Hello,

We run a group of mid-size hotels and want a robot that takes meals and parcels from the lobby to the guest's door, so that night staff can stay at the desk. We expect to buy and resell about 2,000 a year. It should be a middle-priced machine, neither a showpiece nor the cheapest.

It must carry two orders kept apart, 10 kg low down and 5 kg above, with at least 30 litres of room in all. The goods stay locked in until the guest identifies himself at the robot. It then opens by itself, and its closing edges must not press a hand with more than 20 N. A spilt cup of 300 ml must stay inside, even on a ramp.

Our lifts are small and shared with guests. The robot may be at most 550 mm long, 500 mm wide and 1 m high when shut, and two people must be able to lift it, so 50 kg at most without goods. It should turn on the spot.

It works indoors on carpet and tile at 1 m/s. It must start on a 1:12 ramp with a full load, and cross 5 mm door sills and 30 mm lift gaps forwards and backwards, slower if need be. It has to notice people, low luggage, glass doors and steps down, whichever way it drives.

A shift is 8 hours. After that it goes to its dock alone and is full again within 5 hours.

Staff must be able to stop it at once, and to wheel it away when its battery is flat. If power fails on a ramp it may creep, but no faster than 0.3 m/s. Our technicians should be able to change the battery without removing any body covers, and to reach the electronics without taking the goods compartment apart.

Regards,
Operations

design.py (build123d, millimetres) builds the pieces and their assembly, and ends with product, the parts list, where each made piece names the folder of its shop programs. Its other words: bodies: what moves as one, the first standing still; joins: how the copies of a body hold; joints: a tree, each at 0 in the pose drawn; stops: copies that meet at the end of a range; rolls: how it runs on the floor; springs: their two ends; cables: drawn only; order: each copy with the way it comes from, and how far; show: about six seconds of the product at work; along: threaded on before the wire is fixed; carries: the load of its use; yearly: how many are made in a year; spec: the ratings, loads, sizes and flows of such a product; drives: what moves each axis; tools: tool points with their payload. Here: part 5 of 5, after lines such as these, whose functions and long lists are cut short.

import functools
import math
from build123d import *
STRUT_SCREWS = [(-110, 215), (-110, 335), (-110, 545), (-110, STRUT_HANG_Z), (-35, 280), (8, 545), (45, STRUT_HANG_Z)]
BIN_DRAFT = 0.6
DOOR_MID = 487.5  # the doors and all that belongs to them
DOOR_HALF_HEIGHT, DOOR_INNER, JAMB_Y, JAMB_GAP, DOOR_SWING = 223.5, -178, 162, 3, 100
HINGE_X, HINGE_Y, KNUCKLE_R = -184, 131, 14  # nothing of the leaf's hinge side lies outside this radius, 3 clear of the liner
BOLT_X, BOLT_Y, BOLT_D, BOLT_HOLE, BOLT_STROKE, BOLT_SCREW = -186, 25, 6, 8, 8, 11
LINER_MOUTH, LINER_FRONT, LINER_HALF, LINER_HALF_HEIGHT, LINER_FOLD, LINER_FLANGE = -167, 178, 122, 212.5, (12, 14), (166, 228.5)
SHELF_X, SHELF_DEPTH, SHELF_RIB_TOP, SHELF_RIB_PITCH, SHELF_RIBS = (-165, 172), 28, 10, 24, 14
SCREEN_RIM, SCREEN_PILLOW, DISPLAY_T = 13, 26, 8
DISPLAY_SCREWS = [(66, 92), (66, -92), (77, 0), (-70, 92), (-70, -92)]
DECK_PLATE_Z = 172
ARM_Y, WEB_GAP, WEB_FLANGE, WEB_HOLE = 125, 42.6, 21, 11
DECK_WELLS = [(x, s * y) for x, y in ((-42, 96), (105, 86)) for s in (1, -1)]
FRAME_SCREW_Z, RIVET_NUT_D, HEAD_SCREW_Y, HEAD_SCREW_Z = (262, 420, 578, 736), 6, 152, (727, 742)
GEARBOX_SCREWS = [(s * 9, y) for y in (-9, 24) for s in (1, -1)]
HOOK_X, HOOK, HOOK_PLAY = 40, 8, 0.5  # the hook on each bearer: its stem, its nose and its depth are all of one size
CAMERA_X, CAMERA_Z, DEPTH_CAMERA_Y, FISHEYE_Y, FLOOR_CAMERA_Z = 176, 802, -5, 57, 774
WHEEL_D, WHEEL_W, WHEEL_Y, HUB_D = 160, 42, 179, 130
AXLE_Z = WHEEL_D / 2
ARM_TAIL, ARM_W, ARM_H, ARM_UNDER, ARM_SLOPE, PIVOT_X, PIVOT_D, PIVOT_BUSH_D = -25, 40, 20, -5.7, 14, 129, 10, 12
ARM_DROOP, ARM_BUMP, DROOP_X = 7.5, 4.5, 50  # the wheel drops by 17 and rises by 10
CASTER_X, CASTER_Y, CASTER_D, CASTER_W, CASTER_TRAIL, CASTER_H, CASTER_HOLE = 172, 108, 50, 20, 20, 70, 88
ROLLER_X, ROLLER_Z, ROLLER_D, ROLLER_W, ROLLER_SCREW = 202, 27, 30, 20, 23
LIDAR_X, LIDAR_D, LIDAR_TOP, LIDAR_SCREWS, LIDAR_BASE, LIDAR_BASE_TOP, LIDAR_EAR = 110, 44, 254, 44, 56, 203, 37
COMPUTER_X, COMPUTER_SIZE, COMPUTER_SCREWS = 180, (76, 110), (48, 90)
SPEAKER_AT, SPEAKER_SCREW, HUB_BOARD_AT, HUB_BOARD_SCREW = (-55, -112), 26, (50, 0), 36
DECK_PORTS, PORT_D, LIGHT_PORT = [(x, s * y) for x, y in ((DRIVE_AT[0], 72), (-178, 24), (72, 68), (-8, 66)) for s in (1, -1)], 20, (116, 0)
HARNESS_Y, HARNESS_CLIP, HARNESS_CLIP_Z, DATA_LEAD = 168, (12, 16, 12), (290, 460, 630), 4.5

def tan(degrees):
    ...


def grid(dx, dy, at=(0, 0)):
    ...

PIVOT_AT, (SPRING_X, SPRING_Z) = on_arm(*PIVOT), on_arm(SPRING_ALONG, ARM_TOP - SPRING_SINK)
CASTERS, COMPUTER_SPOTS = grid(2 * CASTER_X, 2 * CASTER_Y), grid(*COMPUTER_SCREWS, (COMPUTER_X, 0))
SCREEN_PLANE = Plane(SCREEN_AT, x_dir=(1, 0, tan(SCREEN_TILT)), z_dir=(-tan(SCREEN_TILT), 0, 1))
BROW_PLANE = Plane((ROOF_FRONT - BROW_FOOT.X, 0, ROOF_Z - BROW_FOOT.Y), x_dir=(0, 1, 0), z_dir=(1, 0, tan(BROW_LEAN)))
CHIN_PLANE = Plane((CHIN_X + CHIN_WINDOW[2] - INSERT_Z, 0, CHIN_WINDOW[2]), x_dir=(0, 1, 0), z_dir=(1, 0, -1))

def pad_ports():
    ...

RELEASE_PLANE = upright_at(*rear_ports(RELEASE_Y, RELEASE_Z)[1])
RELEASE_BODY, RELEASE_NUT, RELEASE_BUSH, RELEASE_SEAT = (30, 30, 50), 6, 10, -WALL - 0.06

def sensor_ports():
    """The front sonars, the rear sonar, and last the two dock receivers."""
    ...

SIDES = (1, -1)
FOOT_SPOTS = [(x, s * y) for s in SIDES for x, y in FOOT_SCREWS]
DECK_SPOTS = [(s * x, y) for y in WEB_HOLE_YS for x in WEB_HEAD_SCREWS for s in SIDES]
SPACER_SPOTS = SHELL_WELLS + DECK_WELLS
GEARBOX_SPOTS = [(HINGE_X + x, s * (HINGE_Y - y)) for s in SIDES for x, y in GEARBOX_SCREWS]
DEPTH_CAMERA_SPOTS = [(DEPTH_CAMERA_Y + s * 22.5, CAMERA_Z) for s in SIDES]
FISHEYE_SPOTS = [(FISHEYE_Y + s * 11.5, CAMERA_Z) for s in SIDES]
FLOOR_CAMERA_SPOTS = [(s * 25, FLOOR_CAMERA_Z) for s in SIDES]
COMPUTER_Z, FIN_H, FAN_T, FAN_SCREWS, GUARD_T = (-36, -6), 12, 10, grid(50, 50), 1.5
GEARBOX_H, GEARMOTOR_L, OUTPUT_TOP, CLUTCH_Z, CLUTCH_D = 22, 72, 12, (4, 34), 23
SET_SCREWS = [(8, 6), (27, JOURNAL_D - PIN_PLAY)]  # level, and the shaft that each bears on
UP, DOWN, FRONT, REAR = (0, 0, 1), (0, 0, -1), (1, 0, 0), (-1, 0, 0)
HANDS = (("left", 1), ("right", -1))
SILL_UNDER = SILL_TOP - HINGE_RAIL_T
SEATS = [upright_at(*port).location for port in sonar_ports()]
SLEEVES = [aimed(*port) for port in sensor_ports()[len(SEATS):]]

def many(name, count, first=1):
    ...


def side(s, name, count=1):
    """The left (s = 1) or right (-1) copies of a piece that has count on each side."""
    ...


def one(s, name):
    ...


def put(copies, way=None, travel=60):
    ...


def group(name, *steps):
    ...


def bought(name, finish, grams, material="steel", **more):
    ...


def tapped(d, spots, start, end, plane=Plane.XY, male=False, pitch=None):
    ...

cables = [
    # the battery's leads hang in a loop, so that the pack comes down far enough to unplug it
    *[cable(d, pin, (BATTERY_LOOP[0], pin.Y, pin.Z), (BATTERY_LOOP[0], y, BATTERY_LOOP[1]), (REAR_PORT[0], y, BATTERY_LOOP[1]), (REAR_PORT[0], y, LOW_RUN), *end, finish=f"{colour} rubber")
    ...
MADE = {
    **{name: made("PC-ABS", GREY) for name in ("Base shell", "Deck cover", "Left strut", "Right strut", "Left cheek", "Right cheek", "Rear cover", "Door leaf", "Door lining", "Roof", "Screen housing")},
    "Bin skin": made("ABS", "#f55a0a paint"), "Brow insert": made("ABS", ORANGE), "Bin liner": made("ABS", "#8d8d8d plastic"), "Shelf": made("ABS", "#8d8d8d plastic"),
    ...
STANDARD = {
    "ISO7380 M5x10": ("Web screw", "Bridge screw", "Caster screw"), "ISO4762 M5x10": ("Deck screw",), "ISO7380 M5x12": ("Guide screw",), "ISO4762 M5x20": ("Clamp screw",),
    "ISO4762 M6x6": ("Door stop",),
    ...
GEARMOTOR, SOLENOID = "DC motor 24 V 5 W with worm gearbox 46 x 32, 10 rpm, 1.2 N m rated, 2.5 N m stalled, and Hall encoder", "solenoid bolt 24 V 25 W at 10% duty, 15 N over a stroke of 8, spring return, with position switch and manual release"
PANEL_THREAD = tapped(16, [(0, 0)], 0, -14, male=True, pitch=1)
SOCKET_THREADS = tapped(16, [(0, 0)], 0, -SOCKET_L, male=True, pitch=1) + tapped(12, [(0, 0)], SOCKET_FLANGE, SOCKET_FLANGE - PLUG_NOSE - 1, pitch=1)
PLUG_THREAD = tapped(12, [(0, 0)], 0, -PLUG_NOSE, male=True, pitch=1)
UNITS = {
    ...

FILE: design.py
    "Panel socket": bought("panel socket M12, keyed, 4 poles, 4 A, with leads", "nickel", 14, "brass", threads=SOCKET_THREADS),
    "Harness plug": bought("moulded plug M12, keyed, 4 poles, 4 A", "black plastic", 12, "plastic", threads=PLUG_THREAD),
    "Data socket": bought("panel socket USB 3.2 type C in an M12 screw shell, 24 contacts, 5 Gbit/s, with its screened lead", "nickel", 14, "brass", threads=SOCKET_THREADS),
    "Data plug": bought("moulded plug USB 3.2 type C in an M12 screw shell, 24 contacts, 5 Gbit/s", "#2b5fa8 plastic", 12, "plastic", threads=PLUG_THREAD),
    "Camera plug": bought("moulded plug USB 3.2 type C", "black plastic", 3, "plastic"),
    "Harness clip": bought("self-adhesive cable clip 12 x 8", "black plastic", 1.5, "plastic"),
    "Finger guard": bought("self-adhesive soft EPDM foam strip 18 x 12", "black foam", 10, "foam"),
    "Dock receiver": bought("infrared receiver 3.3 V, 38 kHz, in a 10 mm capsule", "black plastic", 2, "plastic"),
    "Head grommet": bought("cable grommet 11 for a 15 hole", "black rubber", 1, "rubber"), "Sill grommet": bought("cable grommet 4 for an 8 hole", "black rubber", 0.3, "rubber"),
    "Lidar": bought("lidar 5 V 2 W, 25 m, 10 Hz", "black plastic", 190, "plastic", threads=tapped(3, grid(LIDAR_SCREWS, LIDAR_SCREWS), 0, 8)),
    "Computer": bought("navigation computer 12 V 15 W with USB 3 and heat sink", "aluminium", 480, "aluminium",
                       threads=tapped(4, grid(*COMPUTER_SCREWS), 0, -9) + tapped(3, FAN_SCREWS, COMPUTER_Z[0] - FIN_H, COMPUTER_Z[0] - 4)),
    "Computer fan": bought("fan 60 x 10, 12 V 1 W", "black plastic", 25, "plastic"), "Fan guard": bought("finger guard 60", "black plastic", 4, "plastic"),
    "Battery": bought("lithium battery pack 25.9 V 18 Ah with protection board and thermistor", "#2b5fa8 plastic", 2900, "plastic"),
    "Battery pad": bought("self-adhesive foam pad 120 x 26 x 4", "black foam", 2, "foam"), "Door seal": bought("self-adhesive soft polyurethane foam strip 8 x 13", "black foam", 4, "foam"),
    "Sonar": bought("open ultrasonic transducer 10 mm, 40 kHz, for bursts of 30 V peak to peak", "aluminium", 3, "aluminium"), "Sonar sleeve": bought("rubber sleeve for a 10 mm transducer", "black rubber", 2, "rubber"),
    "Contact strip": bought("self-adhesive safety contact strip 12 x 4", "black rubber", 35, "rubber"),
    "Door gearmotor": bought(GEARMOTOR, "zinc steel", 150, threads=tapped(3, [(x, -y) for x, y in GEARBOX_SCREWS], 0, -7)), "Door output": bought(GEARMOTOR, "steel", 6),
    "Slip clutch": bought("slip clutch 1.5 N m with Oldham coupling for 1.5 mm of offset, D bores 6 and 8", "steel", 70, threads=[tapped(4, [(0, z)], -CLUTCH_D / 2, -d / 2, Plane.YZ)[0] for z, d in SET_SCREWS]),
    "Solenoid": bought(SOLENOID, "zinc steel", 140, threads=tapped(3, [(0, s * BOLT_SCREW) for s in SIDES], 0, -6)), "Door bolt": bought(SOLENOID, "steel", 26),
    "Reed switch": bought("self-adhesive reed switch, 10 to 15 AT", "black plastic", 3, "plastic"), "Antenna": bought("self-adhesive on-metal antenna, 4G and Wi-Fi", "black plastic", 8, "plastic"),
    "Stop button": bought("emergency stop button 16 mm, latching, two break contacts, 30 V 3 A", "red plastic", 22, "plastic", threads=PANEL_THREAD),
    "Power switch": bought("latching push switch 16 mm, 30 V 5 A", "stainless steel", 18, threads=PANEL_THREAD),
    "Release knob": bought("two-position bar knob for a 16 mm cam switch, with detents", "black plastic", 8, "plastic", threads=tapped(16, [(0, 0)], 0, -RELEASE_BUSH, male=True, pitch=1)),
    "Release switch": bought("cam switch 30 x 30, on-off, six poles, 30 V 10 A, with ring nut", "black plastic", 60, "plastic", threads=tapped(16, [(0, 0)], 0, -RELEASE_BUSH, pitch=1)),
    **{name: bought("panel nut M16 x 1", "nickel", 3, "brass", threads=tapped(16, [(0, 0)], 0, 3, pitch=1)) for name in ("Panel nut", "Socket nut")},
    "Depth camera": bought("stereo depth camera with inertial sensor 5 V 2 W", "dark grey paint", 75, "aluminium", threads=tapped(3, DEPTH_CAMERA_SPOTS, CAMERA_X, CAMERA_X + 7, Plane.YZ)),

    "Fisheye camera": bought("fisheye camera 5 V 1 W", "black plastic", 30, "plastic", threads=tapped(3, FISHEYE_SPOTS, CAMERA_X, CAMERA_X + 7, Plane.YZ)),
    "Lens bezel": bought("lens bezel 18", "aluminium", 0.5, "aluminium"),
    "Floor camera": bought("short-range depth camera 5 V 1.5 W", "black plastic", 40, "plastic", threads=tapped(3, FLOOR_CAMERA_SPOTS, CAMERA_X, CAMERA_X + 7, Plane.YZ)),
    "Speaker": bought("speaker 40 mm, 4 ohm 3 W", "black plastic", 35, "plastic", threads=tapped(3, [(s * SPEAKER_SCREW, 0) for s in SIDES], 0, 6)),
    "Head hub": bought("USB 3 hub, 5 Gbit/s, with radio modem and audio amplifier 12 V 4 W", "black plastic", 90, "plastic", threads=tapped(3, [(0, s * HUB_BOARD_SCREW) for s in SIDES], 0, 8)),
    "Display": bought("touch display 10.1 inch, 1280 x 800, with its own Android processor, 5 V 5 W", "black glass", 480, "glass", threads=tapped(3, DISPLAY_SCREWS, -DISPLAY_T, -2.5)),
}
pieces = {**{name: {"folder": name.lower().replace(" ", "_"), **piece} for name, piece in MADE.items()}, **{name: {"bought": size} for size, names in STANDARD.items() for name in names}, **UNITS}

bodies, joints, drives, stops, springs = {"frame": ["Chassis plate-1"]}, [], [], [], []
joins = [["Shelf-1", "Bin liner-1", "glue"], ["Shelf-2", "Bin liner-1", "rests"], ["Battery pad-1", "Battery strap-1", "glue"], ["Camera window-1", "Roof-1", "glue"], ["Lens bezel-1", "Camera window-1", "glue"],
         ["Floor window-1", "Brow insert-1", "glue"], ["Battery plug-1", "Battery-1", "press"]]  # plugs are gripped by their sprung contacts
SENSORS, HOLDERS = many("Sonar", 8) + many("Dock receiver", 2), many("Sonar seat", len(SEATS)) + many("Sonar sleeve", len(SLEEVES))
CAMERAS = ["Depth camera-1", "Fisheye camera-1", "Floor camera-1"]
web_nuts, bridge_nuts = (lambda k: many("Web nut", 6, 6 * k - 5)), (lambda k: many("Bridge nut", 8, 8 * k - 7))
# Clinch nuts and standoffs are pressed until the sheet flows into their groove; grommets, seats and sleeves also catch behind the wall
PRESSED = {"Chassis plate-1": many("Floor light standoff", 4) + many("Chassis nut", 8), "Deck plate-1": many("Resistor nut", 2) + many("Deck nut", 4) + many("Deck standoff", 16) + many("Grommet", len(DECK_PORTS)),
           **{f"Chassis web-{k}": web_nuts(k) for k in range(1, 5)}, **{f"Caster bridge-{k}": bridge_nuts(k) for k in range(1, 5)}, "Battery strap-1": many("Strap nut", 2),
           "Base shell-1": HOLDERS, "Deck cover-1": many("Well plug", len(DECK_WELLS)), "Rear frame-1": many("Door board standoff", 4) + many("Frame nut", 12),
           "Hinge rail-1": ["Hinge bush-1", "Hinge bush-3"] + many("Sill grommet", 2) + many("Door stop nut", 2), "Hinge rail-2": ["Hinge bush-2", "Hinge bush-4"] + many("Door stop nut", 2, 3),
           "Top plate-1": many("Brow light standoff", 4) + many("Head nut", 4) + ["Head grommet-1"], "Camera bracket-1": many("Camera bracket nut", 2), "Screen bracket-1": many("Screen bracket nut", 2)}
# The foam lies along the doors' head and sill only: it keeps the leaves from rattling, and the bin is not airtight.
# At each hinge side a soft strip narrows the gap to 5; behind it, the jamb stays 12 from the leaf at full swing.
GLUED = {"Base shell-1": many("Contact strip", 2), "Bin liner-1": many("Door seal", 2), "Hinge rail-1": many("Reed switch", 2), "Top plate-1": many("Antenna", 3),
         "Rear cover-1": many("Finger guard", 2), "Rear frame-1": many("Harness clip", 2 * len(HARNESS_CLIP_Z))}
joins += [[name, base, kind] for kind, held in (("press", PRESSED), ("glue", GLUED)) for base, names in held.items() for name in names]
joins += [[copy, seat, "press"] for copy, seat in zip(SENSORS + many("Camera plug", 3), HOLDERS + CAMERAS)]

for hand, s in HANDS:
    arm, wheel, door, bolt, bearer = f"{hand} arm", f"{hand} wheel", f"{hand} door", f"{hand} bolt", f"{hand.title()} bearer-1"
    parts = lambda **counts: [copy for name, count in counts.items() for copy in side(s, name.replace("_", " "), count)]
    bodies[arm] = parts(Swing_arm=1, Pivot_bush=2, Axle_clamp=1, Clamp_screw=4, Axle=1, Lead_bush=1, Stator=1, Encoder_head=1, Wave_washer=1, Bearing_inner_ring=2)
    bodies[wheel] = parts(Hub=1, Tyre=1, Magnet_ring=1, Encoder_ring=1, Shaft_seal=1, Hub_cover=1, Hub_screw=6, Bearing_outer_ring=2)
    bodies[door] = parts(Door_leaf=1, Door_lining=1, Door_spine=1, Spine_screw=4, Hinge_pin=2, Stop_dowel=2, Pin_screw=4, Door_magnet=1, Door_output=1, Slip_clutch=1, Clutch_screw=2)  # above 1.5 N m the clutch lets the leaf turn on its motor
    bodies[bolt] = parts(Door_bolt=1)
    joins += [[copy, one(s, "Swing arm"), "press"] for copy in parts(Pivot_bush=2)] + [[copy, one(s, "Axle"), "press"] for copy in parts(Stator=1, Lead_bush=1)]
    joins += [[dowel_, pin, "press"] for dowel_, pin in zip(parts(Stop_dowel=2), parts(Hinge_pin=2))]
    joins += [[copy, one(s, "Upright"), "stake"] for copy in parts(Rivet_nut=len(FRAME_SCREW_Z))]  # pulled up blind with a setting tool
    joins += [[copy, one(s, "Hub"), "glue"] for copy in parts(Tyre=1, Magnet_ring=1, Encoder_ring=1)]
    joins += [[ring_, seat, "press"] for ring_, seat in zip(parts(Bearing_outer_ring=2, Shaft_seal=1), parts(Hub=1, Hub_cover=1) + parts(Hub=1))]
    joins += [[one(s, "Encoder head"), one(s, "Stator"), "glue"], [one(s, "Door magnet"), one(s, "Door leaf"), "glue"], [one(s, "Bin pad"), bearer, "glue"],
              [one(s, "Door lining"), one(s, "Door leaf"), "glue"], [one(s, "Upright foot"), one(s, "Upright"), "weld"], [bearer, one(s, "Upright"), "weld"]]  # MIG fillets, stitched along the bearer
    joints += [{"name": arm, "type": "hinge", "on": "frame", "moves": arm, "at": [PIVOT_AT[0], s * ARM_Y, PIVOT_AT[1]], "axis": [0, 1, 0], "range": [-ARM_DROOP, ARM_BUMP]},
               {"name": wheel, "type": "hinge", "on": arm, "moves": wheel, "at": [0, s * WHEEL_Y, AXLE_Z], "axis": [0, 1, 0]},
               {"name": bolt, "type": "slide", "on": "frame", "moves": bolt, "at": [BOLT_X, s * BOLT_Y, SILL_UNDER], "axis": [0, 0, -1], "range": [0, BOLT_STROKE]},
               {"name": door, "type": "hinge", "on": "frame", "moves": door, "at": [HINGE_X, s * HINGE_Y, DOOR_MID], "axis": [0, 0, -s], "range": [0, DOOR_SWING], "after": {bolt: BOLT_STROKE}}]
    drives += [{"joint": wheel, "by": parts(Stator=1, Magnet_ring=1), "rated": 5, "peak": 12, "speed": 1080},
               {"joint": door, "by": parts(Door_gearmotor=1, Door_output=1), "rated": 1.2, "peak": 1.5, "speed": 60},
               {"joint": bolt, "by": parts(Solenoid=1, Door_bolt=1), "rated": 15, "peak": 20, "speed": 80}]
    stops += [{"joint": arm, "at": ARM_BUMP, "between": parts(Swing_arm=1, Bump_stop=1)}, {"joint": arm, "at": -ARM_DROOP, "between": parts(Swing_arm=1, Droop_buffer=1)},
              {"joint": door, "at": 0, "between": [one(s, "Door lining"), "Bin liner-1"]}, {"joint": door, "at": DOOR_SWING, "between": [side(s, "Stop dowel", 2)[0], one(s, "Door stop")]}]
    springs += [{"copy": one(s, "Wheel spring"), "from": [arm, [SPRING_X, s * ARM_Y, SPRING_Z]], "to": ["frame", [SPRING_X, s * ARM_Y, DECK_PLATE_Z]]}]

CASTER_NAMES = ("front left", "front right", "rear left", "rear right")
for k, (name, (x, y)) in enumerate(zip(CASTER_NAMES, CASTERS), 1):
    bodies[f"{name} swivel"], bodies[f"{name} caster"] = [f"Caster fork-{k}"], [f"Caster wheel-{k}"]
    joints += [{"name": f"{name} swivel", "type": "hinge", "on": "frame", "moves": f"{name} swivel", "at": [x, y, CASTER_H - 7], "axis": [0, 0, 1]},
               {"name": f"{name} caster", "type": "hinge", "on": f"{name} swivel", "moves": f"{name} caster", "at": [x + CASTER_TRAIL, y, CASTER_D / 2], "axis": [0, 1, 0]}]
for name, s in (("nose roller", 1), ("tail roller", -1)):
    bodies[name] = [f"{name.capitalize()}-1"]
    joints += [{"name": name, "type": "hinge", "on": "frame", "moves": name, "at": [s * ROLLER_X, 0, ROLLER_Z], "axis": [0, 1, 0]}]

ARM_DOWN = Vector(-tan(ARM_SLOPE), 0, -1).normalized()


def running_gear(hand, s):
    """Each bearing is pressed into its casting by its outer ring, and then slides onto the axle."""
    out, inward = (0, s, 0), (0, -s, 0)
    bearing = lambda k: [side(s, "Bearing inner ring", 2)[k], side(s, "Bearing outer ring", 2)[k]]
    from_below = lambda copy: {"put": [copy], "path": [list(ARM_DOWN * 13), [0, 0, -170]]}
    return [group(f"{hand} rotor", put(one(s, "Hub")), put(bearing(0), out), put(one(s, "Tyre"), inward), put(one(s, "Magnet ring"), out), put(one(s, "Encoder ring"), out), put(one(s, "Shaft seal"), inward)),
            group(f"{hand} cover", put(one(s, "Hub cover")), put(bearing(1), inward)),
            group(f"{hand} motor", put(one(s, "Axle")), put(one(s, "Lead bush"), ARM_DOWN * -s, 20), put(one(s, "Stator"), out), put(one(s, "Encoder head"), inward, 90), put(one(s, "Wave washer"), out),
                  put(f"@{hand} rotor", inward, 120), put(f"@{hand} cover", out), put(side(s, "Hub screw", 6), out)),
            group(f"{hand} bushed arm", put(one(s, "Swing arm")), *(put(bush, (0, k, 0)) for bush, k in zip(side(s, "Pivot bush", 2), SIDES))),
            {"put": [f"@{hand} bushed arm"], "path": [[0, 0, 30], [-400, 0, 0]]}, put(one(s, "Pivot pin"), inward, 70), put(one(s, "Pivot clip"), UP, 140), from_below(f"@{hand} motor"),
            from_below(one(s, "Axle clamp")), put(side(s, "Clamp screw", 4), ARM_DOWN, 80)]


def side_frame(hand, s):
    out, inward, title = (0, s, 0), (0, -s, 0), hand.title()
    return group(f"{hand} side", put(one(s, "Upright")), put(one(s, "Upright foot"), DOWN), put(f"{title} bearer-1", out, 100), put(side(s, "Rivet nut", len(FRAME_SCREW_Z)), REAR), put(one(s, "Foot locator"), DOWN),
                 put(one(s, "Bin rail"), DOWN, 100), put(side(s, "Rail screw", 2), UP),
                 put(one(s, "Bin pad"), UP), put(f"{title} strut-1", out), put(side(s, "Strut screw", len(STRUT_SCREWS)), inward, 90), put(f"{title} cheek-1", out), put(side(s, "Cheek screw", 3), inward, 90))


def leaf(hand, s):
    pins = [group(f"{hand} pin {k}", put(pin), put(dowel_, (0, s, 0))) for k, (pin, dowel_) in enumerate(zip(side(s, "Hinge pin", 2), side(s, "Stop dowel", 2)), 1)]
    return [*pins, group(f"{hand} leaf", put(one(s, "Door leaf")), put(one(s, "Door magnet"), FRONT), put(one(s, "Door lining"), FRONT), *(put(f"@{pin['group']}", FRONT) for pin in pins),
                         put(one(s, "Door spine"), FRONT), put(side(s, "Pin screw", 4), FRONT), put(side(s, "Spine screw", 4), FRONT))]


SCREEN_UP, SCREEN_DOWN = tuple(SCREEN_PLANE.z_dir), tuple(-SCREEN_PLANE.z_dir)
order = [
    put("Chassis plate-1"), put(many("Floor light standoff", 4) + many("Chassis nut", 4, 5), DOWN), put(many("Chassis nut", 4), UP), put(many("Droop buffer", 2), UP), put(many("Buffer nut", 2), DOWN),
    *(group(f"web {k}", put(f"Chassis web-{k}"), put(web_nuts(k)[:2], UP, 20), put(web_nuts(k)[2:], DOWN, 20)) for k in range(1, 5)),
    *(put(f"@web {k}", UP, 150) for k in range(1, 5)), put(many("Web screw", 8), DOWN),
    *(step for hand, s in HANDS for step in running_gear(hand, s)),
    *(group(f"bridge {k}", put(f"Caster bridge-{k}"), put(bridge_nuts(k), UP)) for k in range(1, 5)),
    *(put(f"@bridge {k}", FRONT if x > 0 else REAR, 110) for k, (x, y) in enumerate(CASTERS, 1)), put(many("Bridge screw", 16), DOWN),
    *(put([f"Caster {part}-{k}" for part in ("plate", "fork", "wheel")], DOWN, 90) for k in range(1, 5)), put(many("Caster screw", 16), DOWN, 90),
    put(many("Caster fairing", 4), DOWN), put(many("Fairing screw", 8), DOWN),
    put(["Roller fork-1", "Nose roller-1"], UP, 170), put(["Roller fork-2", "Tail roller-1"], UP, 170), put(many("Roller screw", 4), UP, 150),
    put(many("Light board", 2), UP, 150), put(many("Floor light screw", 4), UP, 150), put(many("Wheel spring", 2), UP, 110),
    group("lidar", put("Lidar plate-1"), put("Lidar-1", UP), put(many("Lidar screw", 4), DOWN)),
    group("deck", put("Deck plate-1"), put(many("Deck nut", 2) + many("Deck standoff", 16), DOWN), put(many("Deck nut", 2, 3) + many("Resistor nut", 2) + many("Grommet", len(DECK_PORTS)), UP),
          put("Data socket-1", UP), put("Socket nut-1", DOWN), put("Brake resistor-1", DOWN), put(many("Resistor screw", 2), DOWN),
          put(many("Spacer", len(SPACER_SPOTS)), UP), put(many("Spacer screw", len(SPACER_SPOTS)), DOWN), put(many("Spring guide", 2), DOWN), put(many("Guide screw", 2), UP), put(many("Bump stop", 2), DOWN),
          put("Computer-1", DOWN, 90), put(many("Computer screw", 4), UP, 100),
          put("Computer fan-1", DOWN), put("Fan guard-1", DOWN), put(many("Fan screw", 4), DOWN),
          put(["Power board-1", "Control board-1"] + many("Drive board", 2), UP, 90), put(many("Deck board screw", 16), UP, 90)),
    put("@deck", UP, 140), put(many("Deck screw", len(DECK_SPOTS)), UP, 100),
    group("shell", put("Base shell-1"), *(put(copy, tuple(way)) for copies in (HOLDERS, SENSORS) for copy, (at, way) in zip(copies, sensor_ports())),
          *(put(f"{name}-{k}", tuple(way * sign), 30) for name, sign in (("Charging pad", 1), ("Pad nut", -1), ("Pad terminal", -1), ("Pad lock nut", -1)) for k, (at, way) in enumerate(pad_ports(), 1)),
          put("Release knob-1", RELEASE_PLANE.z_dir, 30), put("Release switch-1", -RELEASE_PLANE.z_dir, 30), put("Contact strip-1", FRONT, 160), put("Contact strip-2", REAR, 160)),
    put("@shell", UP, 240), put(many("Shell rear screw", 2), UP, 100), put(many("Cover screw", 2), UP, 100), put("Deck cover-1", UP, 100), put(many("Cover screw", 4, 3), UP, 100), put(many("Well plug", 4), UP),
    *(side_frame(hand, s) for hand, s in HANDS),
    *(step for hand, s in HANDS for step in leaf(hand, s)),
    group("sill", put("Hinge rail-1"), put(["Hinge bush-1", "Hinge bush-3"] + many("Sill grommet", 2), UP), put(many("Door stop nut", 2), DOWN), put(many("Door stop", 2) + many("Reed switch", 2), UP)),
    group("header", put("Hinge rail-2"), put(["Hinge bush-2", "Hinge bush-4"], DOWN), put(many("Door stop nut", 2, 3), UP), put(many("Door stop", 2, 3), DOWN)),
    group("bin", put("Rear frame-1"), put(many("Door board standoff", 4), REAR), put(many("Frame nut", 12), FRONT), put("Door board-1", FRONT), put(many("Door board screw", 4), FRONT),
          put(many("Harness clip", 2 * len(HARNESS_CLIP_Z)), REAR),
          *(put([one(s, "Door gearmotor"), one(s, "Door output")], DOWN) for s in SIDES), put(many("Gearmotor screw", len(GEARBOX_SPOTS)), UP), put(many("Slip clutch", 2), UP),
          put("@sill", UP, 540), put(many("Hinge rail screw", 4), REAR, 80), put("Bin liner-1", REAR, 400), put(many("Liner screw", 6), FRONT, 350), put("Bin skin-1", FRONT, 350), put(many("Skin screw", 4), REAR, 400),
          {"put": ["Shelf-1"], "path": [[0, 0, 5], [-400, 0, 0]]}, put("Shelf-2", (-1, 0, -tan(BIN_DRAFT)), 400), *(put([one(s, "Solenoid"), one(s, "Door bolt")], DOWN) for s in SIDES), put(many("Solenoid screw", 4), UP, 520),
          put(many("Door seal", 2), REAR), put("@left leaf", UP, 520), put("@right leaf", UP, 520), put(many("Clutch screw", 4), REAR),
          put("@header", UP), put(many("Hinge rail screw", 4, 5), REAR, 80)),
    group("screen", put("Screen housing-1"), put("Display-1", SCREEN_UP), put(many("Display screw", 5), SCREEN_DOWN)),
    group("screen bracket", put("Screen bracket-1"), put(many("Screen bracket nut", 2), UP, 4)),
    group("roof", put("Roof-1"), put("Camera window-1", FRONT), put("Lens bezel-1", tuple(BROW_PLANE.z_dir)), put("@screen", SCREEN_UP), put("@screen bracket", SCREEN_DOWN, 100), put(many("Screen screw", 4), SCREEN_DOWN, 100)),
    group("insert", put("Brow insert-1"), put("Floor window-1", tuple(-CHIN_PLANE.z_dir))),
    group("cameras", put("Camera bracket-1"), put(many("Camera bracket nut", 2), UP), put(CAMERAS, FRONT), put(many("Camera screw", 6), REAR), put(many("Camera plug", 3), REAR)),
    group("head", put("Top plate-1"), put(many("Brow light standoff", 4) + ["Head grommet-1"], UP), put(many("Head nut", 4), FRONT), put(["Data socket-2", "Panel socket-1"], DOWN), put(many("Socket nut", 2, 2), UP),
          put("@cameras", UP), put(many("Camera bracket screw", 2), DOWN), put(["Speaker-1", "Head hub-1"] + many("Antenna", 3), UP, 80),
          put(many("Head unit screw", 4), DOWN), put(many("Light board", 2, 3), DOWN), put(many("Brow light screw", 4), DOWN), put("@insert", DOWN, 80), put(many("Insert screw", 4), UP, 80),
          put("Light diffuser-1", DOWN), put(many("Diffuser screw", 4), UP, 80), put("@roof", UP, 100), put(many("Roof screw", 6), DOWN, 70), put(many("Screen bracket screw", 2), DOWN, 70)),
    # The upper body goes on as one, and for service comes off as one: rear cover off, five plugs out, and eight screws from below.
    group("upper body", put("@bin"), *({"put": [f"@{hand} side"], "path": [[0, 0, -8], [0, s * 120, 0]]} for hand, s in HANDS), put(many("Frame screw", 8), REAR, 110),
          {"put": ["@head"], "path": [[HOOK, 0, 0], [0, 0, 80]]}, put(many("Head screw", 4), REAR, 110), put(["Data plug-2", "Harness plug-1"], DOWN, 40)),
    put("@upper body", UP, 120), put(many("Foot screw", len(FOOT_SPOTS)), DOWN, 170), put("Data plug-1", UP, 30),
    group("back", put("Rear cover-1"), put(["Stop button-1", "Power switch-1"], REAR), put(many("Panel nut", 2), FRONT, 80), *(put(one(s, "Finger guard"), (0, -s, 0), 30) for s in SIDES)),
    put("@back", REAR, 120), put(many("Rear cover screw", 4), REAR, 110), put(many("Bumper", 2), DOWN, 70), put(many("Bumper sleeve", 12), DOWN), put(many("Bumper screw", 12), DOWN),
    {"put": ["@lidar"], "path": [[0, 0, DECK_PLATE_Z - LIDAR_TOP - 4], [-LIDAR_X, 0, 0], [0, 0, -170]]}, put(many("Lidar plate screw", 2), DOWN, 170),
    group("strap", put("Battery strap-1"), put(many("Strap nut", 2), UP, 120), put("Battery pad-1", DOWN, 120)),
    group("pack", put("Battery hatch-1"), put("Battery-1", UP), put("@strap", UP, 120), put(many("Strap screw", 2), DOWN), put("Battery plug-1", REAR)),
    put("@pack", DOWN, 160), put(many("Hatch screw", 4), DOWN),
]

both = lambda name, value: {f"{hand} {name}": value for hand, s in HANDS}
swivels = lambda angle: {f"{name} swivel": angle for name in CASTER_NAMES}
product = {
    "name": "Hotel delivery robot",
    "yearly": 2000,
    "pieces": pieces,
    "bodies": bodies,
    "joins": joins,
    "joints": joints,
    "drives": drives,
    "stops": stops,
    "springs": springs,
    "rolls": {"along": [1, 0, 0], "wheels": [[f"{hand} wheel", one(s, "Tyre")] for hand, s in HANDS] + [[f"{name} caster", f"Caster wheel-{k}"] for k, name in enumerate(CASTER_NAMES, 1)]},
    "tools": [{"on": "Shelf-2", "at": [0, 0, DOOR_MID - LINER_HALF_HEIGHT + SHELF_RIB_TOP + 2], "payload_kg": 15}],
    "carries": [{"on": ["Shelf-2"], "newtons": 100}, {"on": ["Shelf-1"], "newtons": 50}],
    "cables": cables,
    "order": order,
    "show": [{"move": {"roll": 80, **swivels(180)}, "seconds": 0.5}, {"move": {"roll": 600}, "seconds": 1.2}, {"move": both("bolt", BOLT_STROKE), "seconds": 0.2},
             {"move": both("door", DOOR_SWING), "seconds": 1.7}, {"light": True, "seconds": 0.5}, {"move": both("door", 0), "seconds": 1.7}, {"move": both("bolt", 0), "seconds": 0.2},
             {"move": {"roll": 520, **swivels(0)}, "seconds": 0.5}, {"move": {"roll": 0}, "seconds": 1.2}],
    "spec": {"size": [490, 440, 885], "grams": 40000, "volts": 25.9, "watts": 46, "run_hours": 8},
}
